**Kick-off: hotel delivery robot with exchangeable cabin, and its charging dock**

We need an indoor robot that takes room orders from the desk to the guest. It is a wheeled base that lifts, sets down and changes its own cabin, so staff can load one cabin while the base is out with another. We sell through dealers, who commission and repair it with hand tools, including changing the main battery. Plan for 1,000 a year. It is a middle-priced product: cost matters, but not above reliability.

**Building**
- Drives through 550 mm passages, turns on the spot in a 650 mm circle, and stands no taller than 950 mm.
- Crosses 15 mm ridges and short ramps of 12 degrees, fully loaded, and holds there without power.
- Reaches 1.2 m/s and stops from full speed within 0.6 m.
- Under 45 kg, so two people can carry it.

**Goods**
- Two compartments, each for 10 kg and at least 260 mm across the floor both ways. A 210 mm bottle stands upright in one.
- They stay locked without power. An open door survives a 50 N pull at its edge.
- 1.5 litres spilt inside stays inside until staff empty it.

**Cabin exchange**
- The base raises 785 N.
- The parking stand is a separate project. It holds a cabin 24 mm above its travelling height, and the base may arrive 8 mm off.

**Energy**
- 24 V system, 12 hours a charge, recharged unattended within 8 hours.
- The dock stands loose against a wall, and its exposed contacts are dead when no robot is there.

**People**
- An emergency stop within reach, and a stop on touch.
- Gaps that can close on fingers follow ISO 13854.
- Staff can push a dead robot away.

---

**What the corridor and the ramp ask**

The pieces add up to about 38 kg by estimate, so I size for 58 kg with 20 kg of goods. On 12 degrees that pulls back with 58 × 9.81 × sin 12° = 118 N. The 550 mm passage and the turning circle lead to a rounded footprint of 535 × 450 mm with the drive axle in its middle. The corners then sweep a circle of 552 mm.

**Keeping weight on two driven tyres**

Two driven wheels and four casters turn on the spot, but on uneven floors the casters can lift the tyres clear. Wheels on springs are the usual answer. Set to carry 44% of the empty robot, they carry only 29% of the loaded one, and the ramp then needs a tyre friction of tan 12° / 0.29 = 0.73. That is too much to count on.

I put the drive wheel and front caster of each side on one rocker instead. Its pivot is 62 mm ahead of the axle, the front caster 165 ahead, and the rear casters 154 behind. With the weight over the axle, the pivots take 154/216 of it, and the tyres 103/165 of that: 44%, whatever the load. The ramp then needs a friction of about 0.5.

The rocker is a 28 mm aluminium arm. Rubber buffers end its swing at 10.7 degrees nose down and 8.4 up. A spring plunger against the deck keeps the body from nodding. At a stop the body could still flop forward, so a sprung bolt shoots behind a horn on each rocker whenever the brakes close. With the whole robot on its front casters, and these turned forward as after backing, the bolt sees 284 N × 123/48 = 728 N. I design for 800 N.

**Drive and brakes**

The ramp takes 118 N × 0.0695 m / 2 = 4.1 N m a wheel, or about 4.5 with rolling drag. Bought hub motors give 3 N m rated and 9 peak, so they climb short ramps only. They need no gearbox, and the space between and behind them stays free for electronics and battery. Their spring-applied brakes hold 5 N m each without power. A quarter-turn knob at the back frees both by Bowden cables, so staff can push a dead robot.

**One slot for lifting, seeing and fingers**

Between base and cabin I leave a 30 mm slot. The finger gap of ISO 13854 is 25, but collars stand 1.5 mm up round the posts, and the locks' release pins hang 2 mm down beside them. In a 25 mm slot, pin and collar would come within 21.6 mm of each other. Here they keep 26.6, of which the scatter of the mouldings may take 1. The slot also gives the laser scanners their view. A scanner on the roof would leave with each cabin and look over low obstacles. Posts in the slot cast shadows, so two scanners, 140 mm ahead of and behind the axle, cover for each other. Wells in the cabin's pan keep 30 mm above their heads too.

The stand holds a cabin 24 mm up, so the lift travels 27. Lowered, the pointed pins pass 5 mm under the parked cabin's pan. Funnels in the cabin find the pins from 10 mm aside. Sprung bolts in grooves of two pins lock it on.

**Four screws on one belt**

A scissor lift would fill the middle of the base, where computer and scanners stand. Four motors would need synchronising. I use four Tr10x2 screws at the corners, joined by a toothed belt to one gearmotor. At 30% efficiency, 785 N needs 785 × 0.002 / (2π × 0.3) = 0.83 N m, and the motor gives 1 N m at 240 rpm, or 8 mm/s. The screws' lead angle is about 4 degrees, so they hold without a brake. Two 608 bearings carry each screw. Bushes on four guide posts take side forces off the nuts, and the same posts carry the end stops.

**Fitting two bays under 855 mm**

A taller cabin tips sooner, so I stop at 855. The lower bay sinks below its sill and so gets 238 mm of height. The upper gets about 155. One full-width door a bay would swing some 240 mm into the guest's space, so each bay has two leaves of 126 mm. A worm gearmotor turns each shaft through 2:1 for 0.7 N m, which is 6 N at the leaf's edge. If a guest pulls harder, a clutch slips and a steel pin stops the leaf: 50 N at 126 mm puts 263 N on the pin at 24 mm. Sprung bolts keep shut leaves locked without power.

The lower bay's floor is a sealed tray of about two litres. The shelf drains into it, and so does a rubber mat on the sill. A hose and a cock at the back empty it.

**What a thousand a year pays for**

That volume pays for moulds but not for blanking dies. The outer covers are injection moulded, mostly in ABS, with walls of about 3 mm and draft. The cabin's tall sleeve has 4 mm, to stay stiff round its front opening. The black front and top are PC-ABS from polished tools.

All plates are laser cut. The chassis is 3 mm zinc-plated steel, low down where weight helps, and deck, cabin floor and roof are 3 mm aluminium. Pillars and lift posts are turned. The cabin's columns are sawn from one extrusion, whose screw ports save welding. The rockers are milled with axle slot and pivot bore in one set-up, so these stay true to each other.

**Power, from wall to wheel**

The battery holds 25.2 V × 28 Ah = 706 Wh, which allows 59 W over 12 hours. I estimate a mean draw of 51 W. The charger gives 5 A: 5.6 hours plus the taper, and longer by what the robot draws meanwhile. Two bronze leaf springs on the dock press on brass bars at the robot's back, and the charger stays dead until it sees the battery. Two toes of the dock's steel back run forward under the robot, outside its casters, and keep the dock from tipping.

The stop button and a pressure film round the bumper act on relays, not on software. Motor leads hang in loops for the rockers' swing. A spring-pin connector on a central mast joins base and cabin, and its supply stays dead until a cabin is seated.

**Building and opening it**

The rockers are built aside and screwed to the chassis, then electronics, then the deck with its finished lift. Shells, skirt, battery and cover close the base. The cabin is built separately, and the base takes it up from below. To change the battery, a dealer parks the cabin, takes off the base cover and the contact panel, undoes two screws through holes in the deck, and slides the pack out backward.

**Check against the brief**

- Passage, turning circle, height: met as modelled, at 450, 552 and 855 mm against 550, 650 and 950; to be checked again with the larger base.
- Mass: the budget is 36 kg and the estimate about 38. Under 45 as modelled, to be weighed with the larger base.
- Compartments: size met, with about 290 mm of flat floor in the tray against 260, and 238 mm of height for the 210 mm bottle. The upper bay meets it with its divider lifted out, at about 300 by 285 mm. The 10 kg on shelf and tray is to be tested.
- Locked without power: met, as each sprung bolt passes right through its leaf's 3 mm keeper. Door pull: the pin bends at about 85 MPa, to be tested.
- Spill: the tray has room for it on the level. On ramps its foam seal has to hold too, to be tested.
- Speed: met, 1.4 m/s against 1.2. Stopping: the brakes give 144 N, so 0.40 m, plus 0.11 m while they close. That is 0.51 m at a friction near 0.6, to be tested.
- Ridge and ramp: to be tested. The ramp exceeds the motors' rated torque, and how long they bear that is to be worked out. Without power the brakes hold 144 N against 118, if the tyres grip. On the way down the rockers' bolts have to shoot before the crest and draw back at the foot.
- Lifting 785 N: the motor has 20% in hand before belt losses. The cabin's floor and sockets are to be proof-loaded.
- Exchange: 10 mm of capture, and 3 mm of clearance under the locks' release pins, the lowest points of the cabin. To be tested with the stand.
- 24 V: met, with a 25.2 V pack. Running and charging times: to be tested.
- Loose dock with dead contacts: provided, to be tested. Diodes keep the battery's voltage off the robot's contacts, so how the charger is to see it has to be worked out.
- Finger gap: met as drawn in the slot with a cabin on, at 26.6 mm between the locks' release pins and the posts' collars, or 25.6 after the scatter of the mouldings, which is to be measured on the first ones. Missed while the base takes up a cabin, as the posts then close on its sockets from 24 mm to nothing: the stand has to keep hands out there, which is to be settled with its project. Missed at the dock too, as the robot backs up to 9.5 mm from the housing: the contact springs have to reach further out, to leave 25. The doors close fully, and rely on their low force instead, at most 1.4 / 0.126 = 11 N at the edge but more toward the hinge; the buyer is asked whether that will do.
- Stop button: missed for a standing person, as it sits 130 mm above the floor. A second one has to sit high on the cabin, in the same relay circuit, which must also close for a base without cabin. Touch stop and pushing by hand: provided, to be tested.
- Hand tools: met for the battery, behind eight screws; other repairs are to be tried. Cost: not costed.

Weak spots, only the first accepted:
- The bays' mouths are under 150 mm high, so tall goods go in tilted.
- With the front casters trailing, a push of about 373 N × 0.145 / 0.855 = 63 N at the top tips the empty robot forward, and about as much tips it sideways. A child can push that hard: the casters have to stand further out, in a larger base. Ahead and behind, the turning circle leaves 49 mm, for about 373 × 0.194 / 0.855 = 85 N. Sideways the passage leaves (550 − 450) / 2 = 50 mm less the play for steering, and so a smaller gain. Whether that is enough, the tyres' new share, the rockers' swing at a ramp's foot and the room between the dock's toes are to be worked out.
- On wet stone it should not use steep ramps. Its map bars steep stone ramps until a wet test is passed.
- Heavy goods belong in the middle or at the back of a bay, or the tyres lose grip facing downhill. Before each way down it therefore shoots the rockers' bolts, brakes on the level at 2.5 m/s², as 9.81 × tan 12° = 2.1 m/s² would only hold its speed on the ramp, and turns away if a tyre slips. That says nothing of a ramp with another covering, so its map bars the way down there until the grip is tested. On the ramp 2.5 − 2.1 = 0.4 m/s² is left for stopping, which from 1.2 m/s would take 1.8 m. It therefore goes down at 0.4 m/s at most: it gains 0.16 m/s in the 0.08 s that the brakes take to close, and stops in 0.56² / 0.8 + 0.04 = 0.43 m, to be tested.

Open points, not yet in the model that follows:
- Holding up release: larger base, second stop button, the stand's guard against hands under a cabin, the dock's finger gap and its charger's start.
- For the buyer: the doors.

design.py (build123d, millimetres) builds the pieces and their assembly, and ends with product, the parts list, where each made piece names the folder of its shop programs. Its other words: bodies: what moves as one, the first standing still; joins: how the copies of a body hold; joints: a tree, each at 0 in the pose drawn; stops: copies that meet at the end of a range; couples: gears, screws, belts and cables; followers: pushed along until they touch; rolls: how it runs on the floor; cables: drawn only; order: each copy with the way it comes from, and how far; show: about six seconds of the product at work; along: threaded on before the wire is fixed; carries: the load of its use; yearly: how many are made in a year; spec: the ratings, loads, sizes and flows of such a product; drives: what moves each axis; tools: tool points with their payload; harnesses: wires and cables with their ends, holds and runs, cut to length. Part 1 of 4:

FILE: design.py
"""Hotel delivery robot: a wheeled base that lifts a four-door cabin, and its charging dock. The nose points to -y."""
import math
from collections import defaultdict

from build123d import *


def pair(x, y):
    return [(x, y), (-x, y)]


def four(x, y, about=(0, 0)):
    return [(about[0] + i * x, about[1] + j * y) for j in (-1, 1) for i in (1, -1)]


def shifted(spots, by):
    return [(u + by[0], v + by[1]) for u, v in spots]


def polar(r, angle, about=(0, 0)):
    return (about[0] + r * math.cos(math.radians(angle)), about[1] + r * math.sin(math.radians(angle)))


def bolt_circle(d, count, first=0, about=(0, 0)):
    return [polar(d / 2, first + 360 * k / count, about) for k in range(count)]


# ---- Skin. Every level section is the footprint, set in by an "inset".
LENGTH, WIDTH, HEIGHT = 535, 450, 855
CORNER_R, CORNER_X, CORNER_Y = 150, 67, 107
MIDDLE = 140  # a section that reaches this inset is closed right across
WALL, GAP, LEAN = 3, 0.3, 0.05
SHELL_WALL = 4  # keeps the cabin's tall sleeve stiff round its opening, and lets it fill
SHADOW_GAP, LIP_PLAY, LIP_H = 1.5, 1, 4.5  # between the cabin's shell and pan: room for the scatter of large mouldings
SKIRT_Z, BASE_SEAM_Z, BASE_TOP_Z, BASE_EDGE_R = 27, 203, 229, 21
APPROACH_Y, APPROACH_ANGLE, SKIRT_LIP = -210, 12, 38  # the skirt's underside
BUMPER_Z = (46.5, 71)
PAN_Z, CABIN_SEAM_Z, LEDGE_Z, TOP_EDGE_R, CAP_INSET = 259, 283, 844, 30, 58.5
PANEL_X, PANEL_Z, PANEL_R, PANEL_Y, PANEL_LEAN, PANEL_CROWN = 147, 463, 32, -110, 0.037, 0.2
LIGHT_X, LIGHT_Z, LIGHT_H = 140, 822, 10
CREASE_X, CREASE_Z, CREASE_DEPTH, BROW_Z, LEDGE_INSET = 122, 337, 0.6, 831, 88
STOP_Z, STOP_D, STOP_STROKE, STOP_BEZEL = 130, 40, 4.5, 10.5
DISH_D, DISH_Y, DISH_FLARE = 60, -251, 30  # finger room round the stop button
EYES, EYE_D = pair(16, 186), 18
WINDOW_X, WINDOW_TOP, FLOOR_WINDOW_X, FLOOR_WINDOW_TOP = 33, 841, 20, 478
HATCH = (-100, 100, 296, 372)
WELL_D, WELL_WALL = 10, 2.5  # screw wells of the mouldings

# ---- Sheet and screws. Machine screws come with a locking patch.
PLATE, SHEET = 3, 2
CLEAR = {2.5: 2.9, 3: 3.4, 4: 4.5, 5: 5.5, 6: 6.6}
CLINCH = {3: (4.2, 6.3, 1.5), 4: (5.4, 7.9, 2), 5: (6.4, 8.7, 2)}  # hole, body, height
BUTTON_HEAD = {2.5: (4.7, 1.4), 3: (5.7, 1.65), 4: (7.6, 2.2), 5: (9.5, 2.75), 6: (10.5, 3.3)}
HEX_KEY = {2.5: 1.5, 3: 2, 4: 2.5, 5: 3, 6: 4}
GROMMET_HOLE = 22

# ---- Running gear
# On each side a rocker carries the drive wheel and the front caster, so the tyres take about half of whatever the robot weighs.
# Its pivot is low, so that braking levers little of that off them. A spring plunger under the deck keeps the body from nodding as it slows.
# A sprung bolt shoots behind each rocker's horn: a robot that stops, stands or goes down a ramp leans on its front casters as if they were fixed.
TYRE_D, TYRE_W, RIM_D, TRACK, WHEEL_ROOM = 139, 42, 114, 370, 86
AXLE_D, AXLE_FLAT, AXLE_Z, AXLE_END, BRAKE_D = 17, 7.5, TYRE_D / 2, 86, 70
ROCKER_X, ROCKER_AXIS, ROCKER_PIN_D, ROCKER_SEAT_D, ROCKER_PLAY = 115, (-62, 95), 12, 10, 0.2
CARRIER_W, SADDLE_L, SADDLE_Z, BEAM_TOP = 28, 44, AXLE_Z - 7, 132.5
CLAMP_SCREWS, CLAMP_T, GUIDE_BUSH_D = four(7.5, 15), 5, 14
CASTER_D, CASTER_H, TRAIL, STEM_D, STEM_L = 75, 98, 20, 10, 20
FRONT_CASTERS, REAR_CASTERS = pair(ROCKER_X, -165), pair(130, 154)
CASTER_ROOM, CASTER_SHIFT = 2 * TRAIL + CASTER_D + 11, 8  # a front caster moves forward as it rises
BUFFERS, BUFFER_D, BUFFER_L = pair(ROCKER_X, -100), 20, 20
PLUNGER_Y, PLUNGER_D, PLUNGER_L, PLUNGER_PIN_D, PLUNGER_STROKE, PLUNGER_GAP = -130, 16, 48, 8, 12, 0.5
ROCKER_BOLT_Z, ROCKER_BOLT_D, ROCKER_BOLT_THROW, HORN_GAP, HORN_LAP = 143, 8, 6, 1, 4.5
ROCKER_SOLENOID_THREAD, ROCKER_SOLENOID_HEX = 14, 16
BRIDGE_W, BRIDGE_T, BRIDGE_SCREWS = 36, 5, four(9, 65)

# ---- Base frame
CHASSIS_Z, DECK_Z = 66, 160
CHASSIS_TOP, DECK_TOP = CHASSIS_Z + PLATE, DECK_Z + PLATE
PILLARS, PILLAR_D = pair(186, -112) + pair(122, 60) + pair(96, 210), 14
SKIRT_SCREWS = pair(58, -240) + pair(100, 231) + four(195, 98)
SHELL_TAB = (105, 226)
BATTERY_X, BATTERY_Y, BATTERY_H = 80, (60, 200), 80
BATTERY_SCREWS, STRAP_Y, STRAP_W, STRAP_SCREWS = pair(64, 208), 79, 34, pair(BATTERY_X + 14, 0)
DRIVER_X, DRIVER_Y, DRIVER_Z, DRIVER_H, DRIVER_SCREWS = 75, (-175, -95), 104, 32, four(24, 28, (0, -135))
NOSE_X, NOSE_Y, NOSE_SCREWS, SONAR_SCREWS = 40, -240, pair(18, -222), pair(21, 186)
TAIL_Y, TAIL_SEAT, TAIL_X, TAIL_FLAT, TAIL_Z, TAIL_SCREWS = 258.5, 238, 103, 54, (71.5, 155), pair(90, 113)  # the contact panel is the battery's hatch
CONTACT_ZS, CONTACT_SIZE, CONTACT_SCREWS, SWITCH_Z = (86, 106), (84, 12, 6), pair(34, 0), 136
RELEASE_AT, RELEASE_FLAT, BRAKE_LUG = (-32, 134), 10, (-32, 10, 40)
CONTACT_STUDS, SLEEVE_D = [(x, z) for z in CONTACT_ZS for x, _ in CONTACT_SCREWS], 6
STUD_Y = TAIL_Y - WELL_WALL - 0.8
FILM_Z, FILM_TAIL_X, FILM_HOLE = (50, 62), -30, (-34, -197)
POWER_BOARD, POWER_HOLES = (136, 108), four(47, 49)
CLIFF_SENSORS, CLIFF_NOSE_D, CLIFF_SCREWS = pair(80, -239), 8, [(9, 0)]  # they see a drop 90 before the casters reach it

# ---- Lift and deck but for the posts
POSTS = pair(160, -155) + pair(147, 175)  # front and rear differ, so a cabin goes on one way round only
POST_D, FLANGE_D, FLANGE_PCD, FLANGE_T, POST_BORE = 26, 40, 32, 4, 16.5
LIFT_Z, LIFT_T, STROKE, LEAD = 187, 4, 27, 2  # Tr10x2, ISO 2904
LIFT_TOP, SEAT_Z, PIN_H, PIN_D = LIFT_Z + LIFT_T, 260, 18, (11.7, 2)  # lowered, the pins pass 5 under a cabin that a stand holds at 24
POST_DEPTH, PIN_SHANK, MAST_TOP, MAST_KEY_Z, PAD_Z = 43, 6, 261, 255, 267
BOLT_D, BOLT_Z, BOLT_THROW, GROOVE_D, GROOVE_W = 4, 9, 3, 7.5, 5
STOP_POSTS, STOP_POST_D, LIFT_BUSH_D, WASHER_T = pair(148, -108) + pair(141, 128), (18, 10), 12, 1.2
CUP_D, CUP_FLANGE, CUP_PCD, CUP_DEPTH, CUP_H, CUP_BORES, CUP_PILOT = 28, 44, 36, 14, 16.5, (22, 19), (25.8, PLATE)
CLIP_D, CLIP_GROOVE = 23, 1.1  # groove for a DIN 472 circlip 22 x 1
PULLEY_R, PULLEY_TEETH, PULLEY_Z, PULLEY_W = 18.7, 40, 166.5, 12  # HTD 3M
LIFT_MOTOR, IDLER, IDLER_R = (40, -208), (82, -186), 11
LIFT_MOTOR_SCREWS = bolt_circle(35, 4, 45)
SWITCH_X, SWITCH_Y, SWITCH_NOSE, SWITCH_SCREWS = -ROCKER_X, -41, 7, pair(8.5, -18)
FLAG_GAP, FLAG_Z, FLAG_SCREWS = 0.8, 176, shifted(pair(5, -21), (SWITCH_X, 0))  # the switches are sure of steel to 1.6
LIDAR_Y, LIDAR_Z, LIDAR_W, LIDAR_SCREWS = 140, 209, 55.6, four(21.5, 21.5)
LIDARS, LIDAR_H, LIDAR_WELL = [(0, -LIDAR_Y), (0, LIDAR_Y)], 35.5, 92  # wells in the pan keep 30 round each head: more than a finger's gap of 25, ISO 13854
STAND_X, STAND_SCREW_X, COVER_SCREW_X = 62, 76, 45
COMPUTER_Y, COMPUTER_SCREWS = (105, 185), four(45, 28, (0, 145))
MOTION_BOARD, MOTION_AT, MOTION_HOLES = (140, 62), (0, -78), four(65, 26)
DECK_GROMMETS, HAND_HOLE = [(82, -90)], (-66, 66, -26, 98)  # a hand reaches the power board through the deck

# ---- Cabin frame
FLOOR_Z, BAY_DECK_Z, ROOF_Z = 275, 390, 815
FLOOR_TOP, BAY_DECK_TOP, ROOF_TOP = FLOOR_Z + PLATE, BAY_DECK_Z + PLATE, ROOF_Z + PLATE
SOCKET_D, SOCKET_H, SOCKET_SCREWS, SOCKET_PILOT = 32, FLOOR_Z - SEAT_Z, bolt_circle(24, 3, 60), (2.3, 11.5)
LOCK_X, LOCK_SCREWS, LOCK_GROMMETS, RELEASE_X = (25, 51), [(31, 3), (45, -3)], [(112, -122), (-96, 138)], 19
PROFILE, PORTS, CROSS_HOLE_X = (36, 10), pair(13, 0), 5.5
SIDE_STUBS, REAR_STUBS, REAR_COLUMNS = four(174, 90), pair(80, 210), pair(60, 190)
HATCH_SCREWS = pair(REAR_STUBS[0][0], (FLOOR_TOP + BAY_DECK_Z) / 2)
PAN_SCREWS, SHELL_SCREWS, CAP_SCREWS = pair(105, -170) + pair(56, 184), four(148, 55), pair(70, 150)
CAP_PEGS, PEG_D = pair(55, -110), 18.8  # they squeeze their grommets by a fifth
PAD_SCREWS = pair(17, 0)
PACK_AT, PACK_SCREWS = (0, 135), pair(70, 0)
SPEAKER_AT, SPEAKER_SCREWS = (-110, 50), pair(30, 0)
SOUND_HOLES = [SPEAKER_AT] + bolt_circle(22, 6, 0, SPEAKER_AT) + bolt_circle(44, 12, 15, SPEAKER_AT)
DOOR_BOARD, DOOR_BOARD_AT, DOOR_BOARD_HOLES = (190, 90), (0, -85), four(78, 40) + [(20, -40), (-20, 40)]

# ---- Bays. Floors are 310 x 310; the lower bay is 240 high, and the upper has what the cabin leaves.
BAY, BAY_H, BAY_Y, BAY_R, LINER_WALL, LINER_TOP, DRAFT = 310, 240, -138, 47.5, 2.5, 811, 0.5
SHELF_Z, SHELF_H, DIVIDER_TABS = BAY_DECK_TOP + LINER_WALL + BAY_H, 12, (-70, 110)
LINER_STEP, GUSSET_L, GUSSET_T, GUSSET_PLAY = 10, 40, 2, 1
SHELF_RIM, DIVIDER_H = 4, 134  # lifted over the rim, the divider passes under the upper door seal
SHELF_FLOOR = Pos(0, 60, SHELF_H) * Rot(-2 * DRAFT, 0, 0) * Pos(0, -60)  # it falls away from the doors, to the drains at the back
SHELF_DRAINS, SHELF_LEDGES, LEDGE_SIZE = pair(28, 162) + pair(84, 162), pair(70, 0), (60, 12)
TRAY_H, TRAY_WALL, TRAY_DRAFT, TRAY_GAP, TRAY_SEAL = 28, 1.5, 3, 1.8, (3, 8)  # holds two litres
DRAIN_AT, DRAIN_D, DRAIN_BORE, DRAIN_CLEAR, DRAIN_L, OUTLET_ANGLE, OUTLET_Z = (125, -108), 10, 6, 14, 20, 80.5, 307
COCK_D, COCK_PLUG_D, COCK_OUT = 15, 10, 9
MAT_X, MAT_LIP, MAT_H, MAT_COLLAR = 110, 8, 5, (9.5, 9)
VENT_D, VENT_Z = 12, 605
BAY_CAMERA, BAY_CAMERA_SCREWS, DEPTH_SCREWS = (0, -112), pair(12, 0), pair(22, -187)
DISPLAY, DISPLAY_Y, DISPLAY_SCREWS = (243, 150), 15, four(62, 35)

# ---- Doors
DOOR_INSET, DOOR_AXIS, DOOR_SWING = 50, (121, -179), 75
TIER_Z, OPENING_H, JAMB, JAMB_FLARE = 642, 317, (133.5, -180), 20
LEAF_H, LEAF_GAP, LEAF_ANGLE = 156, 1.2, 17
SHAFT_D, SEAT_D, JOURNAL_D, FLAT = 10, 8, 6, 3.2
LEAF_SCREWS, SHAFT_SCREWS = four(27.5, 45, (-47.5, 0)), [(0, -54), (0, 54)]
COLUMN_ANGLE, AXIS_FROM_COLUMN, PIVOT_T = 62, (-39, 6), 12
STOP_PIN, STOP_R, STOP_ANGLE, END_PLAY = (5, 24), 24, 155, 0.35
LEAF_Z, QUADRANT_Z = (LEAF_H + LEAF_GAP) / 2, 10  # from the middle between the tiers
MODULE, SECTOR_TEETH, PINION_TEETH, MESH_ANGLE, GEAR_W, GEAR_OFF = 1, 36, 18, 145, 6, 5.2
PINION_AT = polar(MODULE * (SECTOR_TEETH + PINION_TEETH) / 2, MESH_ANGLE, DOOR_AXIS)
MAGNET, MAGNET_SEAT, MAGNET_DEPTH, HUB_W, WEB_D = (4, 4), 4.1, 3.9, 7, 29
DOOR_MOTOR_SCREWS, DOOR_MOTOR_L = four(16.5, 9, (-12.5, 0)), 78
LIMIT_BOARD, LIMIT_HOLES = [(5.5, -4.5, 2), (5.5, 6, 2), (10, 12, 2), (10, 52, 2)], [(0, 20), (0, 47)]
DOOR_BOLT, DOOR_BOLT_D, DOOR_BOLT_THROW, DOOR_BOLT_SCREWS, KEEPER_Z = (47, -184), 5, 6, pair(9.5, 0), 70.5
SILL_Z, LINTEL_Z, SILL_X = 480, 804, 112
SURROUND_SCREWS, SILL_SCREWS = pair(70, -196), pair(11, -153)
FLOOR_LENS, FLOOR_TILT, FLOOR_CAMERA_T, FLOOR_CAMERA_SCREWS = (-226.5, 473.5), 20, 10, pair(16, -13)  # sees the floor from 475 ahead of the bumper
CAMERA_FEET, SILL_GROMMET = pair(14, -216), (0, -186)
LIGHT_HOLES = pair(85, -192.5) + [(0, -205)]
BOARD_T, BOARD_LIFT, LOW_LIFT = 1.6, 8, 6  # standoff lengths

# ---- Dock
DOCK_X, DOCK_Y, DOCK_Z, DOCK_R, DOCK_EDGE_R, DOCK_DRAFT = 200, (277, 352), (3, 340), 22, 16, 1.5
DOCK_SHEET, DOCK_TOE_Y, TRIP = 1.5, 150, 450
TARGET, TARGET_DEPTH = (-160, 160, 205, 310), 8
BAND_Z, LAMP_AT = (118, 130), (-115, 315)
DOCK_SCREWS = pair(165, 35) + pair(135, 285)
CHARGER, CHARGER_SCREWS = (25, 194, 50, 145), four(65, 30, (110, 97))
ELECTRODE_Y, ELECTRODE_X, ELECTRODE_T, ELECTRODE_W, ELECTRODE_SET = 296, -120, 0.8, (16, 10), 7

# ---- Tie bridges for the harnesses: x, y and the way the cable runs
TIES = {"Chassis": {"left": (79, -48, -90), "right": (-79, -48, -90), "lift": (41, -135, 90), "nose 1": (-41, -100, 90), "nose 2": (-39, -150, 90)},
        "Deck": {"motion": (82, -24, -60), "sonar": (-30, -143, -75), "lidar 1": (-78, -10, 90), "lidar 2": (-78, 45, 90)},
        "Cabin floor": {"trunk": (-42, 5, 90), "pack": (46, 62, 90), "speaker": (-100, -10, 110), "lock 1": (-24, 48, 110), "lock 2": (-66, 86, 135),
                        "drain 1": (120, -28, 90), "drain 2": (120, 68, 90)},
        "Bay deck": {"deck 1": (0, 72, 80), "deck 2": (0, 160, 90)},
        "Roof": {"trunk": (0, 140, -90), "left 1": (92, 45, -90), "left 2": (92, -95, -90), "right 1": (-92, 45, -90), "right 2": (-92, -95, -90)}}

# ---- Sockets of the bought units: plug, middle of the mouth, and the way out
UP, DOWN, FRONT, BACK, LEFT, RIGHT = (0, 0, 1), (0, 0, -1), (0, -1, 0), (0, 1, 0), (1, 0, 0), (-1, 0, 0)
PLUGS = {"XT60": (15.5, 8.2, 8), "XT30": (10.2, 5.2, 6), "MR30": (11.7, 5.5, 6), "Micro-Fit 2x3": (9.9, 6.9, 6), "USB-C": (8.4, 2.6, 6.5),
         **{f"JST {family} {n}": (ends + n * pitch, h, depth) for n in range(2, 8)
            for family, ends, pitch, h, depth in (("XH", 2.3, 2.5, 5.7, 5), ("PH", 1.8, 2, 4.5, 4.5), ("GH", 1.2, 1.25, 4.2, 3))}}
SOCKETS = {
    "Wheel driver": {"power": ("XT60", (30, DRIVER_Y[1], 126), BACK), "bus": ("JST XH 6", (-17, DRIVER_Y[1], 118), BACK),
                     "left motor": ("MR30", (56, DRIVER_Y[1], 111), BACK), "left encoder": ("JST PH 6", (56, DRIVER_Y[1], 124), BACK),
                     "right motor": ("MR30", (-56, DRIVER_Y[1], 111), BACK), "right encoder": ("JST PH 6", (-56, DRIVER_Y[1], 124), BACK)},
    "Computer": {"feed": ("Micro-Fit 2x3", (46, COMPUTER_Y[0], 184), FRONT), "front": ("JST GH 4", (-48, COMPUTER_Y[0], 174), FRONT), "rear": ("JST GH 4", (-30, COMPUTER_Y[0], 184), FRONT)},
    "Battery": {"link": ("XT60", (46, BATTERY_Y[1], 132), BACK)},
    "Cliff sensor": {"link": ("JST GH 3", (-13, 0, 11), RIGHT)},
    "Lidar": {"link": ("JST GH 4", (0, LIDAR_W / 2, 6), BACK)},
    "Sonar": {"link": ("JST PH 4", (0, NOSE_Y, EYES[0][1]), BACK)},
    "Lift motor": {"link": ("JST XH 6", (0, 21, -83), BACK)},
    "Bumper film": {"link": ("JST PH 4", (FILM_TAIL_X, -248, sum(FILM_Z) / 2), BACK)},
    "Contact pads": {"link": ("JST XH 7", (0, 0, FLOOR_TOP + 10), UP)},
    "Cabin battery": {"link": ("MR30", (46, 20, 42), UP)},
    "Door motor": {"link": ("JST PH 2", (-DOOR_MOTOR_L, 0, 12.5), RIGHT)},
    "Display": {"feed": ("Micro-Fit 2x3", (0, 45, 831), BACK), "depth": ("USB-C", (-22, -45, 836), FRONT), "bay": ("JST GH 4", (25, -45, 828), FRONT)},
    "Depth camera": {"link": ("USB-C", (0, -179, 836), BACK)},
    "Floor camera": {"link": ("JST GH 4", (0, FLOOR_CAMERA_T, FLOOR_CAMERA_SCREWS[0][1]), BACK)},
    "Bay camera": {"link": ("JST GH 4", (5, 16, ROOF_TOP + 6), BACK)},
    "Charger": {"output": ("XT30", (CHARGER[0], 330, 96), RIGHT), "lamp": ("JST PH 2", (CHARGER[0], 330, 128), RIGHT)}}


def hat(half, high, foot, t=SHEET):
    """Middle line of a hat section with that inside half width and overall height."""
    m = t / 2
    return [(-foot, m), (-half - m, m), (-half - m, high - m), (half + m, high - m), (half + m, m), (foot, m)]


# ---- Folded pieces: the middle line of the section, the thickness, and the axis along the bends
BRIDGE_FOLD = (hat(40, CASTER_H + BRIDGE_T - CHASSIS_TOP, 73, BRIDGE_T), BRIDGE_T, "x")
STRAP_FOLD = (hat(BATTERY_X + 1, BATTERY_H + 3, BATTERY_X + 22), SHEET, "y")
STAND_FOLD = (hat(STAND_X, LIDAR_Z - DECK_TOP, 85), SHEET, "y")
NOSE_FOLD = ([(NOSE_Y + 28, CHASSIS_TOP + 1), (NOSE_Y + 1, CHASSIS_TOP + 1), (NOSE_Y + 1, 198)], SHEET, "x")
SWITCH_FOLD = ([(-26, DECK_TOP + 1), (-1, DECK_TOP + 1), (-1, 224)], SHEET, "x")
SILL_FOLD = ([(-162, BAY_DECK_TOP + 1), (BAY_Y - 1, BAY_DECK_TOP + 1), (BAY_Y - 1, SILL_Z - 1), (-216, SILL_Z - 1)], SHEET, "x")
FLAG_Y = SWITCH_Y + SWITCH_NOSE + FLAG_GAP + SHEET / 2
FLAG_FOLD = ([(FLAG_Y, FLAG_Z), (FLAG_Y, LIFT_TOP + 1), (-15, LIFT_TOP + 1)], SHEET, "x")
CAMERA_TOP, CAMERA_KNEE = (polar(down, FLOOR_TILT - 90, polar(FLOOR_CAMERA_T + SHEET / 2, FLOOR_TILT, FLOOR_LENS)) for down in (6, 36))
CAMERA_FOLD = ([(-224, BAY_DECK_TOP + 1), (CAMERA_KNEE[0], BAY_DECK_TOP + 1), CAMERA_KNEE, CAMERA_TOP], SHEET, "x")
CARRIER_FOLD = ([(24, KEEPER_Z), (FLAT + PLATE / 2, KEEPER_Z), (FLAT + PLATE / 2, QUADRANT_Z - LEAF_Z), (STOP_R + 10, QUADRANT_Z - LEAF_Z)], PLATE, "x")
BACK_FOLD = ([(DOCK_TOE_Y, DOCK_SHEET / 2), (DOCK_Y[1] + DOCK_SHEET / 2, DOCK_SHEET / 2), (DOCK_Y[1] + DOCK_SHEET / 2, DOCK_Z[1])], DOCK_SHEET, "x")
CREST_Y, ROOT_Y = TAIL_Y + CONTACT_SIZE[2] + ELECTRODE_T / 2, ELECTRODE_Y + ELECTRODE_T / 2
ELECTRODE_FOLD = ([(ELECTRODE_X - 7, ROOT_Y), (ELECTRODE_X + 8, ROOT_Y), (-34, 284), (-20, CREST_Y), (20, CREST_Y), (33, 284), (44, 284)], ELECTRODE_T, "z")


# ======== Sketches and features ========
CUT, KEEP = Mode.SUBTRACT, Mode.INTERSECT
VIEWS = {"z": (Plane.XY, Vector(0, 0, 1)), "y": (Plane.XZ, Vector(0, 1, 0)), "x": (Plane.YZ, Vector(1, 0, 0))}
CENTRE = [(0, 0)]


def slope(degrees):
    return math.tan(math.radians(degrees))


def outline(*corners):
    """A face through corners (u, v) or (u, v, radius)."""
    points, stops = [Vector(c[0], c[1]) for c in corners], []
    for k, (corner, p) in enumerate(zip(corners, points)):
        if len(corner) < 3 or not corner[2]:
            stops.append([p])
            continue
        a, b = (points[k - 1] - p).normalized(), (points[(k + 1) % len(points)] - p).normalized()
        half, r = math.acos(a.dot(b)) / 2, corner[2]
        stops.append([p + a * (r / math.tan(half)), p + (a + b).normalized() * (r / math.sin(half) - r), p + b * (r / math.tan(half))])
    edges = []
    for here, after in zip(stops, stops[1:] + stops[:1]):
        if len(here) == 3:
            edges.append(Edge.make_three_point_arc(*here))
        if (after[0] - here[-1]).length > 1e-6:
            edges.append(Edge.make_line(here[-1], after[0]))
    face = Face(Wire(edges))
    return face if face.normal_at().Z > 0 else -face


def symmetric(*corners):
    """The outline through these corners and their mirror images."""
    return outline(*corners, *[(-c[0], *c[1:]) for c in corners[::-1]])


def rectangle(u0, u1, v0, v1, r=0, grow=0):
    r = max(r + grow, 0) if r else 0
    return outline((u0 - grow, v0 - grow, r), (u1 + grow, v0 - grow, r), (u1 + grow, v1 + grow, r), (u0 - grow, v1 + grow, r))


def centred(w, h, r=0, at=(0, 0), grow=0):
    return rectangle(at[0] - w / 2, at[0] + w / 2, at[1] - h / 2, at[1] + h / 2, r, grow)


def circles(d, spots=CENTRE):
    return [Face(Wire.make_circle(d / 2, Plane((u, v, 0)))) for u, v in spots]


def hexagon(across):
    return outline(*bolt_circle(across / math.cos(math.radians(30)), 6))


def both_sides(spots):
    return [p for spot in spots for p in pair(*spot)]


def seen(face, level, along):
    """A sketch laid square to that axis: (x, y) along z, (x, z) along y, (y, z) along x."""
    plane, way = VIEWS[along]
    return Pos(way * level) * (plane * face)


def bar(face, start, end, along="z"):
    return Solid.extrude(seen(face, start, along), VIEWS[along][1] * (end - start))


def wedge(first, start, last, end, along="z"):
    return Solid.make_loft([seen(first, start, along).outer_wire(), seen(last, end, along).outer_wire()], ruled=True)


def cone(spot, d, start, end, draft, along="z"):
    """Has the diameter d at start, and widens by the draft toward end."""
    plane, way = VIEWS[along]
    base = Plane(plane.from_local_coords(spot) + way * start, z_dir=way * (end - start))
    return Solid.make_cone(d / 2, d / 2 + abs(end - start) * slope(draft), abs(end - start), base)


def pad(sketch, start, end, along="z", mode=Mode.ADD):
    """Extrudes one face or several between two levels."""
    faces = sketch if isinstance(sketch, list) else sketch.faces()
    extrude([seen(face, start, along) for face in faces], end - start, dir=VIEWS[along][1], mode=mode)


def rods(d, start, end, spots=CENTRE, along="z"):
    pad(circles(d, spots), start, end, along)


def holes(d, spots=CENTRE, start=-900, end=900, along="z"):
    pad(circles(d, spots), start, end, along, CUT)


def turned(*corners, mode=Mode.ADD):
    """Revolves a section (radius, z) about z."""
    revolve(Plane.XZ * outline(*corners), Axis.Z, mode=mode)


def folded(fold, start, end):
    """Sheet along a middle line, with an inside radius of one thickness (two in spring strip)."""
    line, t, along = fold
    points = [Vector(*p) for p in line]
    ways = [(b - a).normalized() for a, b in zip(points, points[1:])]
    sides = {1: [], -1: []}
    for p, a, b in zip(points, ways[:1] + ways, ways + ways[-1:]):
        left, turn = Vector(-a.Y - b.Y, a.X + b.X) / (1 + a.dot(b)), a.cross(b).Z
        for side, corners in sides.items():
            q = p + left * (side * t / 2)
            corners.append((q.X, q.Y, bend_radius(t) + t * (side * turn < 0) if abs(turn) > 1e-6 else 0))
    pad(outline(*sides[1], *sides[-1][::-1]), start, end, along)


def bend_radius(t):
    return t if t > 1 else 2 * t


def tie_bridges(plate):
    pad([Pos(x, y) * Rot(0, 0, angle) * centred(6, 3.4, 1, (0, v)) for x, y, angle in TIES[plate].values() for v in (-4, 4)], 0, HEIGHT, mode=CUT)


def socket_mouth(at, out):
    """A socket's mouth, with x along its row of pins."""
    return Plane(at, x_dir=BACK if out[0] else LEFT, z_dir=out)


def sockets(unit):
    for plug, at, out in SOCKETS[unit].values():
        w, h, depth = PLUGS[plug]
        extrude(socket_mouth(at, out) * centred(w, h, grow=0.1), -depth - 0.1, mode=CUT)
        if plug == "XT60":
            extrude([socket_mouth(at, out).offset(-1) * pin for pin in circles(3.5, pair(3.6, 0))], -depth)


def footprint():
    """The eight tangent arcs of the footprint: centre, radius, first and last angle."""
    a, b, reach = WIDTH / 2 - CORNER_R, LENGTH / 2 - CORNER_R, CORNER_X**2 + CORNER_Y**2
    side, end = (reach - a * a) / (2 * (a - CORNER_X)), (reach - b * b) / (2 * (b - CORNER_Y))
    u, v = math.degrees(math.atan2(CORNER_Y, CORNER_X + side)), math.degrees(math.atan2(CORNER_Y + end, CORNER_X))
    half = [(-side, 0, WIDTH / 2 + side, -u, u), (CORNER_X, CORNER_Y, CORNER_R, u, v),
            (0, -end, LENGTH / 2 + end, v, 180 - v), (-CORNER_X, CORNER_Y, CORNER_R, 180 - v, 180 - u)]
    return half + [(-x, -y, r, first + 180, last + 180) for x, y, r, first, last in half]


def plan(inset):
    return Face(Wire([Edge.make_circle(r - inset, Plane((x, y, 0)), first, last) for x, y, r, first, last in footprint()]))


def swept(section):
    """The solid that a section (inset, z) gives when it is led round the footprint."""
    faces = []
    for edge in section.edges():
        a, b = edge @ 0, edge @ 1
        outer, inner = sorted((a.X, b.X))
        if abs(a.Y - b.Y) < 1e-6:
            rims = [plan(inset).outer_wire() for inset in (outer, inner) if inset < MIDDLE - 1]
            faces.append(Pos(0, 0, a.Y) * Face(rims[0], rims[1:]))
        elif outer < MIDDLE - 1:
            for x, y, r, first, last in footprint():
                radial = Plane((*polar(r, first, (x, y)), 0), x_dir=(*polar(-1, first), 0), z_dir=(*polar(1, first + 90), 0))
                faces.append(Face.revolve(radial * edge, last - first, Axis((x, y, 0), UP)))
    return Solid(Shell(faces)).fix()


def base_inset(z):
    return 4 + (z - CHASSIS_Z) * LEAN


def cabin_inset(z):
    return 21 + (z - CABIN_SEAM_Z) * LEAN


def skirt_inset(z):
    return 4 + (CHASSIS_Z - z) / (CHASSIS_Z - SKIRT_Z)


def band(inset, low, high, outer, inner):
    """The section between two heights and two depths under a leaning skin."""
    return outline((inset(low) + outer, low), (inset(low) + inner, low), (inset(high) + inner, high), (inset(high) + outer, high))


def dome(inset, low, top, r, depth=0, *crown):
    """The section of all that lies a depth under a leaning skin with a rounded top."""
    return outline((inset(low) + depth, low), (MIDDLE, low), (MIDDLE, top - depth), (inset(top - depth) + depth, top - depth, r - depth), *crown)


def cabin_dome(depth=0):
    return dome(cabin_inset, CABIN_SEAM_Z, HEIGHT, TOP_EDGE_R, depth)


def panel_inset(z):
    """The black front leans less than the white shell, and so sinks behind it toward the sill."""
    return cabin_inset(HEIGHT) - (HEIGHT - z) * PANEL_LEAN


def panel_dome(depth=0):
    return dome(panel_inset, CABIN_SEAM_Z, HEIGHT, TOP_EDGE_R, depth, (panel_inset(TIER_Z) - PANEL_CROWN + depth, TIER_Z))


def cover_dome(depth=0):
    return dome(base_inset, BASE_SEAM_Z, BASE_TOP_Z, BASE_EDGE_R, depth)


def well_pockets(spots, mouth, seat, along="z"):
    way = math.copysign(1, mouth - seat)
    return [cone(spot, WELL_D, seat + way * WELL_WALL, mouth + way * 8, 1, along) for spot in spots]


def wells(spots, mouth, seat):
    """Drafted screw wells from a wall down, or up, to the plate that they bear on."""
    way = math.copysign(1, mouth - seat)
    add([cone(spot, WELL_D + 2 * WELL_WALL, seat, mouth - way, 1) for spot in spots])
    add(well_pockets(spots, mouth, seat), mode=CUT)
    holes(CLEAR[4], spots, seat - WALL, seat + WALL)


def fork(spot, root, d, low, thickness):
    """A drafted tab along y, from a wall at root, with an open slot for the screw at that spot: a mould forms it without a slide."""
    (x, screw), r = spot, d / 2
    way = math.copysign(1, root - screw)
    tip = screw - way * 1.5 * d
    rise = {y: (way * (y - screw) - d) * slope(DRAFT) for y in (root, tip)}
    side = outline(*[(y, low - rise[y]) for y in (root, tip)], *[(y, low + thickness + rise[y]) for y in (tip, root)])
    top = Pos(x, 0) * symmetric((2 * d, root), (2 * d - 0.6, tip, 2), (r + 0.1, tip), (r, screw + way * r, r))
    return bar(top, 0, HEIGHT) & bar(side, -WIDTH, WIDTH, "x")


def gear_teeth(teeth, angles):
    """Corners of involute teeth at these angles: 20 degrees pressure angle, 0.16 of backlash a pair."""
    pitch = MODULE * teeth / 2
    base, root, tip = pitch * math.cos(math.radians(20)), pitch - 1.25 * MODULE, pitch + MODULE

    def involute(r):
        a = math.acos(min(base / r, 1))
        return math.tan(a) - a

    radii = [root, pitch - 0.55 * MODULE, pitch, pitch + 0.5 * MODULE, tip]
    flank = [(r, math.degrees((math.pi * MODULE / 4 - 0.04) / pitch + involute(pitch) - involute(r))) for r in radii]
    return [polar(r, angle + side * half) for angle in angles for side in (-1, 1) for r, half in flank[::-side]]


# ======== Skin of the base ========
def film_notch():
    return Pos(FILM_TAIL_X, 0) * symmetric((8, FILM_Z[0] + 2), (9, CHASSIS_Z + 1))


def under_nose(depth=0):
    """What lies under the skirt's approach slope, which rises toward the nose to clear the foot of a ramp."""
    nose, low = -LENGTH / 2, SKIRT_Z + depth
    return bar(outline((APPROACH_Y, 0), (APPROACH_Y, low), (nose, low + (APPROACH_Y - nose) * slope(APPROACH_ANGLE)), (nose, 0)), -WIDTH, WIDTH, "x")


def make_skirt():
    with BuildPart() as skirt:
        top, low = skirt_inset(CHASSIS_Z), skirt_inset(SKIRT_Z)
        add(swept(outline((top, CHASSIS_Z), (low, SKIRT_Z, 13), (SKIRT_LIP, SKIRT_Z), (SKIRT_LIP, SKIRT_Z + WALL), (low + WALL, SKIRT_Z + WALL, 10), (top + WALL, CHASSIS_Z))))
        add(swept(outline((top + 1, CHASSIS_Z), (low + 1, SKIRT_Z + 1, 12), (SKIRT_LIP, SKIRT_Z + 1), (SKIRT_LIP, CHASSIS_Z))) & under_nose(WALL))
        add([cone(spot, CASTER_ROOM, SKIRT_Z, CHASSIS_Z - 26, 1) for spot in FRONT_CASTERS + REAR_CASTERS], mode=CUT)
        add([wedge(centred(16, 16, at=spot), SKIRT_Z, centred(16.5, 16.5, at=spot), CHASSIS_Z - 26) for spot in CLIFF_SENSORS], mode=CUT)
        pad(centred(TRACK + TYRE_W + 8, 2 * WHEEL_ROOM, 5), 0, CHASSIS_Z, mode=CUT)
        wells(SKIRT_SCREWS, SKIRT_Z, CHASSIS_Z)
        add(under_nose(), mode=CUT)
        approach = skirt.faces().filter_by(Plane((0, 0, 0), z_dir=(0, slope(APPROACH_ANGLE), 1))).sort_by(SortBy.AREA)[-1]
        fillet(approach.outer_wire().edges().filter_by(GeomType.BSPLINE), WALL)
        pad(film_notch(), -270, -250, "y", CUT)  # way for the film's tail
    return skirt.part


def make_bumper():
    low, high = BUMPER_Z
    middle = sum(FILM_Z) / 2
    tip = skirt_inset(middle) - 0.8
    under, over = FILM_Z[0] - 0.5, FILM_Z[1] + 0.5
    hollow = outline((9, under), (9, over), (2.5, over), (1.8, over - 0.7), (1.8, under + 0.7), (2.5, under))
    hollow -= outline((0, middle - 2), (tip, middle - 1), (tip, middle + 1), (0, middle + 2))
    with BuildPart() as bumper:  # hollow between its glued lands, with a rib 0.4 off the film
        add(swept(outline((0, low, 3.5), (skirt_inset(low), low), (skirt_inset(CHASSIS_Z), CHASSIS_Z), (skirt_inset(CHASSIS_Z), high), (0, high, 3.5)) - hollow))
    return bumper.part


def make_bumper_film():
    with BuildPart() as film:
        add(swept(band(skirt_inset, *FILM_Z, -0.4, 0)))
        pad(centred(2, 40, at=(FILM_TAIL_X - 9, -259)), 0, CHASSIS_Z, mode=CUT)  # it runs right round, and ends beside its tail
        pad(plan(4) & centred(14, 22, at=(FILM_TAIL_X, -259)), FILM_Z[0] + 3, FILM_Z[1] - 3)
        sockets("Bumper film")
    return film.part


def base_half(end):
    """Wall, lip and deck tabs of the front (-1) or rear (1) half of the base."""
    add(swept(band(base_inset, CHASSIS_Z, BASE_SEAM_Z + 3, 0, WALL) - band(base_inset, BASE_SEAM_Z - GAP, BASE_SEAM_Z + 4, -1, 1.6)))
    centre, draft = footprint()[0][0], end * slope(DRAFT + 0.2)
    pad(symmetric((0, -centre * draft), (WIDTH, (WIDTH - centre) * draft), (WIDTH, end * LENGTH)), 0, HEIGHT, mode=KEEP)
    extrude([face for face in faces().filter_by(GeomType.PLANE) if abs(face.normal_at().Y) > 0.9], 15)  # the sides run out straight, to keep their draft
    pad(centred(LENGTH, LENGTH, at=(0, end * (LENGTH + GAP) / 2)), 0, HEIGHT, mode=KEEP)
    x, y = SHELL_TAB
    add([fork(spot, end * (y + 30), CLEAR[4], DECK_TOP, WELL_WALL) & bar(plan(base_inset(DECK_TOP) + 1.5), 0, HEIGHT) for spot in pair(x, end * y)])


def under_base_skin(depth):
    return swept(band(base_inset, CHASSIS_Z, BASE_SEAM_Z, depth, 60))


def stop_dish(wall=0):
    return cone((0, STOP_Z), DISH_D + 1.2 * wall, DISH_Y + wall, -LENGTH / 2, DISH_FLARE, "y")


def make_front_shell():
    with BuildPart() as shell:
        base_half(-1)
        add(stop_dish(WELL_WALL) & under_base_skin(WALL / 2))
        add(stop_dish(), mode=CUT)
        holes(STOP_D + 3, [(0, STOP_Z)], along="y")
        add([cone(spot, EYE_D + 1.3, NOSE_Y - 8, -LENGTH / 2, 1, "y") for spot in EYES], mode=CUT)
    return shell.part


def tail_opening():
    near, far = (rectangle(-TAIL_X, TAIL_X, 0, TAIL_Z[1], 6, play) for play in (0.4, 0.8))
    return wedge(near, TAIL_SEAT, far, LENGTH / 2, "y")


def insert_holes():
    return [cone(spot, 5, TAIL_SEAT, TAIL_SEAT - 7, -0.6, "y") for spot in TAIL_SCREWS]


def make_rear_shell():
    lugs = pair(TAIL_X - 8, TAIL_SCREWS[0][1])
    with BuildPart() as shell:  # the opening for the battery, and the lugs for its hatch
        base_half(1)
        add([wedge(centred(22, 20, 2, spot), TAIL_SEAT - WELL_WALL, centred(22, 20, 2, spot, 0.4), TAIL_Y, "y") & under_base_skin(WALL / 2) for spot in lugs])
        add([cone(spot, 10, TAIL_SEAT - 7, TAIL_SEAT - 1, 1, "y") for spot in TAIL_SCREWS])
        add(tail_opening(), mode=CUT)
        add(insert_holes(), mode=CUT)
    return shell.part


def make_base_cover():
    with BuildPart() as cover:
        add(swept(cover_dome() - cover_dome(WALL) - band(lambda z: base_inset(BASE_SEAM_Z), BASE_SEAM_Z - 1, BASE_SEAM_Z + 3.3, 1.45, 5)))
        wells(four(COVER_SCREW_X, LIDAR_Y), BASE_TOP_Z, LIDAR_Z)
        add([cone(spot, POST_D + 5, BASE_TOP_Z + 1.5, BASE_TOP_Z - 1.5, 3) for spot in POSTS + CENTRE])  # collars keep spills out
        add([cone(spot, POST_D + 1, BASE_TOP_Z + 2, BASE_TOP_Z - 8, 1) for spot in POSTS + CENTRE], mode=CUT)
        pad([centred(LIDAR_W, LIDAR_W, 8, spot, 0.6) for spot in LIDARS], 0, HEIGHT, mode=CUT)
    return cover.part


def tail_body(depth=0):
    """Flat under the contacts, with wings that fall back as the shell does."""
    face, wing = TAIL_Y - depth, TAIL_X + 10
    near, far = (rectangle(-TAIL_X, TAIL_X, *TAIL_Z, 6, -depth - draft) for draft in (0, 0.3))
    top = symmetric((wing, 0), (wing, face - (wing - TAIL_FLAT) * slope(15)), (TAIL_FLAT, face, 40))
    return wedge(near, TAIL_SEAT, far, TAIL_Y + 1, "y") & bar(top, 0, HEIGHT)


def make_contact_panel():
    with BuildPart() as panel:
        add(tail_body())
        add(tail_body(WELL_WALL), mode=CUT)
        add([cone(spot, WELL_D + 2 * WELL_WALL, TAIL_SEAT, TAIL_Y, 1, "y") & tail_body(1) for spot in TAIL_SCREWS])
        add(well_pockets(TAIL_SCREWS, TAIL_Y, TAIL_SEAT, "y"), mode=CUT)
        holes(CLEAR[4], TAIL_SCREWS, along="y")
        holes(SLEEVE_D + 0.3, CONTACT_STUDS, along="y")
        pad(centred(19.2, 12.9, at=(0, SWITCH_Z)), 0, LENGTH, "y", CUT)
        pad(circles(22.3, [RELEASE_AT])[0] & centred(30, 2 * RELEASE_FLAT + 0.3, at=RELEASE_AT), 0, LENGTH, "y", CUT)
    return panel.part


# ======== Skin of the cabin ========
def pan_bowl(depth=0, thicker=0):
    inset, rim = cabin_inset(CABIN_SEAM_Z) + depth, CABIN_SEAM_Z - SHADOW_GAP
    return outline((inset + thicker, rim), (inset + 0.8 + thicker / 2, PAN_Z + depth, 15 - depth), (MIDDLE, PAN_Z + depth), (MIDDLE, rim))


def lidar_wells():
    return [cone(spot, LIDAR_WELL, FLOOR_Z + 1, PAN_Z - 1, 1) for spot in LIDARS]


def make_cabin_pan():
    outer, rim = cabin_inset(CABIN_SEAM_Z) + WALL / 2 + LIP_PLAY, CABIN_SEAM_Z - SHADOW_GAP
    lip = outline((outer, rim), (outer + WALL / 2, rim), (outer + WALL / 2 - 0.1, rim + LIP_H), (outer + 0.3, rim + LIP_H))
    with BuildPart() as pan:
        add(swept(pan_bowl() - pan_bowl(WALL, LIP_PLAY) + lip))
        wells(PAN_SCREWS, PAN_Z, FLOOR_Z)
        for spot in pair(176, 0) + pair(183, 0):  # these ribs bear on the floor where the arms of a parking stand take the cabin
            add(wedge(centred(2, 130, at=spot), PAN_Z + WALL - 1, centred(1.6, 129, at=spot), FLOOR_Z))
        add([cone(spot, LIDAR_WELL + 4, FLOOR_Z, PAN_Z + 1, 1) for spot in LIDARS])
        add(lidar_wells(), mode=CUT)
        holes(POST_D + 2)
        add([cone(spot, SOCKET_D + 2, PAN_Z - 1, CABIN_SEAM_Z + LIP_H, 1) for spot in POSTS], mode=CUT)
        pad([at * centred(RELEASE_X, 6, 2, (RELEASE_X - 2, 0)) for at in LOCK_FRAMES], 0, HEIGHT, mode=CUT)
        holes(7, SOUND_HOLES)
    return pan.part


def cabin_wall():
    """The cabin's wall up to the cap, with the ledge that the cap lies on."""
    seat = outline((CAP_INSET, LEDGE_Z), (MIDDLE + 1, LEDGE_Z), (MIDDLE + 1, HEIGHT + 1), (CAP_INSET - 1, HEIGHT + 1))
    room = cabin_dome(SHELL_WALL) - rectangle(0, LEDGE_INSET, LEDGE_Z - WALL, HEIGHT)
    return cabin_dome() - seat - room - band(cabin_inset, CABIN_SEAM_Z - 1, CABIN_SEAM_Z + LIP_H, WALL / 2, 5)


def panel_outline(gap=0):
    """The black front, seen from the front."""
    x = PANEL_X - gap
    return symmetric((x, PANEL_Z + gap, PANEL_R - gap), (x, HEIGHT - 16, 45), (x + 13, HEIGHT + 1))


def crease():
    return Pos(0, CREASE_Z) * centred(2 * CREASE_X, 3, 1.5)


def make_cabin_shell():
    with BuildPart() as shell:
        add(swept(cabin_wall()))
        pad(panel_outline(), -LENGTH, PANEL_Y, "y", CUT)
        add(bar(crease(), -LENGTH, 0, "y") - swept(cabin_dome(CREASE_DEPTH)), mode=CUT)
        pad(rectangle(*HATCH, 10), 0, LENGTH, "y", CUT)
        wells(SHELL_SCREWS, LEDGE_Z, ROOF_TOP)
    return shell.part


def drain_outlet_face():
    """Where the tray's drain leaves the hatch, square to the skin."""
    x, y, r, *_ = footprint()[2]
    return Plane((*polar(r - cabin_inset(OUTLET_Z), OUTLET_ANGLE, (x, y)), OUTLET_Z), x_dir=(*polar(1, OUTLET_ANGLE + 90), 0), z_dir=(*polar(1, OUTLET_ANGLE), LEAN))


def make_hatch(drilled=True):
    seat = REAR_STUBS[0][1] + PROFILE[1] / 2
    with BuildPart() as hatch:
        pad(rectangle(*HATCH, 10, -GAP), seat - 20, LENGTH / 2, "y")
        add(swept(cabin_dome(WALL)), mode=CUT)
        add([cone(spot, WELL_D + 2 * WELL_WALL, seat, seat + 30, 1, "y") for spot in HATCH_SCREWS])
        add(swept(cabin_dome()), mode=KEEP)
        add(well_pockets(HATCH_SCREWS, seat + 30, seat, "y"), mode=CUT)
        holes(CLEAR[4], HATCH_SCREWS, along="y")
        pad([centred(4, 44, 2, (12 * k, HATCH_SCREWS[0][1])) for k in range(-4, 5)], 0, LENGTH, "y", CUT)
        if drilled:
            extrude(drain_outlet_face() * circles(DRAIN_D)[0], 2 * WALL, both=True, mode=CUT)
    return hatch.part


def window_outline(gap=0):
    return symmetric((WINDOW_X + 1 - gap, BROW_Z), (WINDOW_X - gap, WINDOW_TOP - gap, 4))


def cap_room():
    """What of the top belongs to the cap: all inside the white rim, and the brow over the light strip."""
    edge = CAP_INSET + GAP
    brow = bar((panel_outline(GAP) & rectangle(-WIDTH, WIDTH, BROW_Z, HEIGHT + 1)).face(), -LENGTH, PANEL_Y - GAP, "y")
    return swept(outline((edge, LEDGE_Z), (MIDDLE, LEDGE_Z), (MIDDLE, HEIGHT + 2), (edge + 0.2, HEIGHT + 2))) + brow


def make_top_cap():
    with BuildPart() as cap:
        add(swept(cabin_dome() - (cabin_dome(WALL) - outline((0, LEDGE_Z), (CAP_INSET + 3, LEDGE_Z), (CAP_INSET + 3.5, HEIGHT), (0, HEIGHT)))))
        add(cap_room(), mode=KEEP)
        pad(window_outline(), -LENGTH, -150, "y", CUT)
        pad(centred(*DISPLAY, 6, (0, DISPLAY_Y), 0.5), 0, HEIGHT + 1, mode=CUT)
        wells(CAP_SCREWS, HEIGHT, ROOF_TOP)
        add([cone(spot, PEG_D, ROOF_Z - 2, HEIGHT - 1, 0.5) for spot in CAP_PEGS])
        add([cone(spot, PEG_D - 2.6, ROOF_Z - 2, HEIGHT - WALL, -0.5) for spot in CAP_PEGS], mode=CUT)
    return cap.part


def door_opening(grow=0):
    """The way through the surround; its jambs flare so that the leaves can swing out."""
    ends = (-260, -170)
    jambs = symmetric(*[(JAMB[0] + grow + (JAMB[1] - y) * slope(JAMB_FLARE), y) for y in ends])
    half = [(y, OPENING_H / 2 + grow + (-207 - y) * slope(1.5)) for y in ends]
    way = bar(jambs, 0, HEIGHT) & bar(outline(*[(y, TIER_Z + h) for y, h in half], *[(y, TIER_Z - h) for y, h in half[::-1]]), -WIDTH, WIDTH, "x")
    return way.solid().fillet(2 + grow, [edge for edge in way.edges() if edge.bounding_box().size.Y > 1])


def light_slot(grow=0):
    def at(y):
        return centred(2 * LIGHT_X, LIGHT_H, LIGHT_H / 2, (0, LIGHT_Z), grow + (y + 200) * slope(DRAFT + 0.1))

    return wedge(at(-240), -240, at(-150), -150, "y")


def surround_outline():
    return symmetric((PANEL_X - GAP, PANEL_Z + GAP, PANEL_R - GAP), (PANEL_X - GAP, BROW_Z - GAP))


def floor_window_outline(gap=0):
    return symmetric((FLOOR_WINDOW_X + 1 - gap, PANEL_Z + GAP), (FLOOR_WINDOW_X - gap, FLOOR_WINDOW_TOP - gap, 4))


def make_surround():
    within = swept(panel_dome(WALL / 2))
    with BuildPart() as surround:
        add(swept(panel_dome() - panel_dome(WALL)))
        add((door_opening(2) & within) - bar(plan(DOOR_INSET + WALL), 0, HEIGHT))
        pad(surround_outline(), -LENGTH, PANEL_Y, "y", KEEP)
        add(door_opening(), mode=CUT)
        for z in (SILL_Z, LINTEL_Z - WALL):
            add([fork(spot, -245, CLEAR[3], z, WALL) & within for spot in SURROUND_SCREWS])
        add(light_slot(), mode=CUT)
        pad(floor_window_outline(), -LENGTH, 0, "y", CUT)
    return surround.part

def make_light_strip():
    with BuildPart() as strip:
        add(light_slot(1.5))
        add(swept(panel_dome(WALL)), mode=KEEP)
        add(light_slot(-0.15) & swept(panel_dome(-0.5)))
        add(swept(panel_dome(WALL + 1.2)), mode=CUT)
    return strip.part


def make_camera_window():
    with BuildPart() as window:
        pad(window_outline(0.15), -LENGTH, -150, "y")
        add(swept(cabin_dome() - cabin_dome(2)), mode=KEEP)
    return window.part


def make_floor_window():
    face = panel_inset(FLOOR_WINDOW_TOP) + 0.3 - LENGTH / 2
    with BuildPart() as window:  # black acrylic that passes infrared
        pad(floor_window_outline(0.15), face, face + SHEET, "y")
    return window.part


def leaf_section(depth):
    """All that lies that depth behind a leaf's face, about the leaf's axis and along its chord."""
    x, y = DOOR_AXIS
    reach = math.hypot(x - CORNER_X, y + CORNER_Y)
    normal = math.degrees(math.atan2(y + CORNER_Y, x - CORNER_X))
    face = plan(DOOR_INSET + depth) & outline((LEAF_GAP / 2, y), (LEAF_GAP / 2, -LENGTH / 2), polar(100, normal, DOOR_AXIS), DOOR_AXIS)
    knuckle = circles(2 * (CORNER_R - DOOR_INSET - depth - reach), [DOOR_AXIS])[0] & outline(DOOR_AXIS, polar(30, normal, DOOR_AXIS), polar(30, -14, DOOR_AXIS))
    return Rot(0, 0, -LEAF_ANGLE) * Pos(-x, -y) * (face + knuckle).face()


def make_door_leaf():
    with BuildPart() as leaf:
        pad(leaf_section(0) - leaf_section(WALL), -LEAF_H, LEAF_H)
        pad(rectangle(-200, 9, -LEAF_H / 2, LEAF_H / 2, 9), -50, 50, "y", KEEP)
        add([cone(spot, 6.4, FLAT, -30, 0.5, "y") & bar(leaf_section(1) + rectangle(-90, -10, -1, 20), -LEAF_H, LEAF_H) for spot in LEAF_SCREWS])
        for _, z in LEAF_SCREWS[::2]:  # ribs
            add(wedge(rectangle(-125, -20, z - 0.7, z + 0.7), -2, rectangle(-125, -20, z - 1, z + 1), -30, "y") & bar(leaf_section(1), -LEAF_H, LEAF_H))
        add([cone(spot, 2.4, FLAT, -9.5, -0.6, "y") for spot in LEAF_SCREWS], mode=CUT)
    return leaf.part


# ======== Bays ========
def bay_body(grow):
    """The inside of the liner, grown by a wall; it narrows to the back by its draft, and two beads carry the shelf."""
    front, back, taper = BAY_Y - 20, BAY_Y + BAY + grow, slope(DRAFT)

    def fall(y):
        return (y - BAY_Y) * taper

    low, high, half = BAY_DECK_TOP + LINER_WALL - grow, LINER_TOP - LINER_WALL + grow, BAY / 2 + fall(BAY_Y + BAY) + grow
    with BuildPart() as body:
        pad(symmetric((half - fall(front), front), (half - fall(back), back, BAY_R + grow)), 0, HEIGHT)
        far = back + 20
        pad(outline((front, low + fall(front)), (far, low + fall(far)), (far, high - fall(far)), (front, high - fall(front))), -WIDTH, WIDTH, "x", KEEP)
        fillet([e for e in body.edges() if e.bounding_box().size.Z < 10 and e.center().Y > front + 1], 6 + grow)
        for side in (1, -1):
            beads = [centred(40, 18 + 2 * fall(y), 4, (side * (half - grow - fall(y) + 10), SHELF_Z - 9), -grow) for y in (front - 1, far)]
            add(wedge(beads[0], front - 1, beads[1], far, "y"), mode=CUT)
    return body.part


LINER_SCREWS = pair(REAR_COLUMNS[0][0] - CROSS_HOLE_X, TIER_Z)
CEILING_HOLES = {16: [BAY_CAMERA], 8: shifted(DISPLAY_SCREWS, (0, DISPLAY_Y))}  # the display is unscrewed from the upper bay
SHELF_PLACE, TRAY_PLACE = (Pos(0, BAY_Y, z) * Rot(DRAFT, 0, 0) * Pos(0, -BAY_Y) for z in (SHELF_Z, BAY_DECK_TOP + LINER_WALL))
SHELF_LEDGE_Z = (SHELF_PLACE * SHELF_FLOOR * Pos(0, BAY_Y + BAY, SHELF_RIM)).position.Z + 0.8 + LINER_WALL / 2


def liner_mouth():
    """The liner's plan: its front corners are stepped back round the columns."""
    return symmetric((138, BAY_Y), (144, BAY_Y + LINER_STEP), (WIDTH, BAY_Y + LINER_STEP), (WIDTH, LENGTH))


def liner_gusset():
    """Backs the mouth of a side wall against the cabin's shell, so that goods cannot push the bead out from under the shelf."""
    front, root = BAY_Y + LINER_STEP, BAY / 2 + BAY * slope(DRAFT) + 0.5
    reach = CORNER_R - cabin_inset(TIER_Z) - SHELL_WALL - GUSSET_PLAY
    tip = CORNER_X + math.sqrt(reach**2 - (front + CORNER_Y)**2)
    thick, thin = (centred(WIDTH, GUSSET_T, at=(0, TIER_Z), grow=-run * slope(DRAFT + 0.1)) for run in (0, GUSSET_L))
    top = outline((root, front), (tip, front), (tip - 0.2, front + 8, 5), (root, front + GUSSET_L))
    return bar(top, 0, HEIGHT) & wedge(thick, front, thin, front + GUSSET_L, "y")


def make_liner(drilled=True):
    back, seat = BAY_Y + BAY, REAR_COLUMNS[0][1] - PROFILE[1] / 2
    outside, inside = bay_body(LINER_WALL), bay_body(0)
    with BuildPart() as liner:
        add(outside)
        add(inside, mode=CUT)
        pad(liner_mouth(), 0, HEIGHT, mode=KEEP)
        add([liner_gusset(), liner_gusset().mirror(Plane.YZ)])
        add([cone(spot, 8.6, seat, back + 1, 1, "y") for spot in LINER_SCREWS])
        holes(3.2, LINER_SCREWS, back + LINER_WALL, seat, "y")
        for x in (-2.7, 2.7):  # the divider's groove
            add(wedge(centred(1.8, 100, at=(x, 735)), back + 1, centred(1.4, 98, at=(x, 735)), back - 6, "y"))
        for x, _ in SHELF_LEDGES:  # they hold the shelf's back down under a load on its nose; it comes out nose up
            root, tip = (centred(LEDGE_SIZE[0], LINER_WALL, at=(x, SHELF_LEDGE_Z), grow=-draft) for draft in (0, 0.2))
            add(wedge(root, back + 1, tip, back - LEDGE_SIZE[1], "y"))
        if drilled:
            for d, spots in CEILING_HOLES.items():
                holes(d, spots, LINER_TOP - 10, HEIGHT)
            holes(VENT_D, [(0, VENT_Z)], along="y")
            holes(DRAIN_CLEAR, [DRAIN_AT], 0, BAY_DECK_TOP + 10)
    return liner.part


def shelf_outline(inset):
    half, back = BAY / 2 - inset, BAY_Y + BAY - 1 - inset
    shape = symmetric((half - 0.5, back, BAY_R - inset), (half + 1.5, -122 + inset, 6 - inset), (111 - inset, -122 + inset, 25 + inset), (60 - inset, -230 + inset))
    return (shape & plan(DOOR_INSET + WALL + 1.5 + inset)).face()


def under_shelf_floor(depth):
    return SHELF_FLOOR * bar(centred(WIDTH, LENGTH), -40, -depth)


def make_shelf():
    top = 2 * SHELF_H
    rib = symmetric((0.8, 0.5), (1.1, top))
    with BuildPart() as shelf:
        add(wedge(shelf_outline(0), 0, shelf_outline(0.4), top))
        add(wedge(shelf_outline(2.5), 0, shelf_outline(2.9), top) & under_shelf_floor(WALL), mode=CUT)
        pad([Pos(y, 0) * rib for y in (-105, -40, 0, 40, 80)], 1 - BAY / 2, BAY / 2 - 1, "x")
        pad(Pos(-120.4, 0) * rib, -135, 135, "x")  # carries the front wall on across the nose
        pad([Pos(x, 0) * rib for x in (-50, 50)], -206.5, BAY_Y + BAY - 2, "y")
        add(wedge(shelf_outline(3), 0, shelf_outline(2.4), top) - under_shelf_floor(0), mode=CUT)
        add(under_shelf_floor(-SHELF_RIM), mode=KEEP)
        extrude([SHELF_FLOOR * centred(3.4, 40.4, at=(0, y)) for y in DIVIDER_TABS], WALL + 1, dir=UP, both=True, mode=CUT)
        pad([centred(32, 6, 3, spot) for spot in SHELF_DRAINS], 0, top, mode=CUT)
    return shelf.part


def make_divider():
    back = BAY_Y + BAY - 2.5
    with BuildPart() as divider:
        pad(outline((-185, 0, 6), (back - 8, 0), (back, 8), (back, DIVIDER_H, 6), (-185, DIVIDER_H, 6)), -1.5, 1.5, "x")
        pad([centred(40, 2 * WALL, 1, (y, 0)) for y in DIVIDER_TABS], -1.5, 1.5, "x")
    return divider.part


def tray_rim(depth):
    """It follows the liner's taper, and leaves an even gap for the seal."""
    inset = TRAY_GAP + depth
    half, front, back = BAY / 2 - inset, BAY_Y + inset, BAY_Y + BAY - inset
    return seen(symmetric((half + BAY * slope(DRAFT), front, 32 - inset), (half, back, BAY_R - inset)), TRAY_H, "z")


def tray_body(depth=0):
    with BuildPart() as body:
        extrude(tray_rim(depth), depth - TRAY_H, taper=TRAY_DRAFT)
        fillet(body.faces().sort_by(Axis.Z)[0].edges(), 7 - depth)
    return body.part


def make_spill_tray():
    outside, inside = tray_body(), tray_body(TRAY_WALL)
    with BuildPart() as tray:  # the lower bay's floor; it is sealed in, and is emptied and rinsed through the drain at its low end
        add(outside)
        add(inside, mode=CUT)
        holes(DRAIN_D, [DRAIN_AT])
    return tray.part
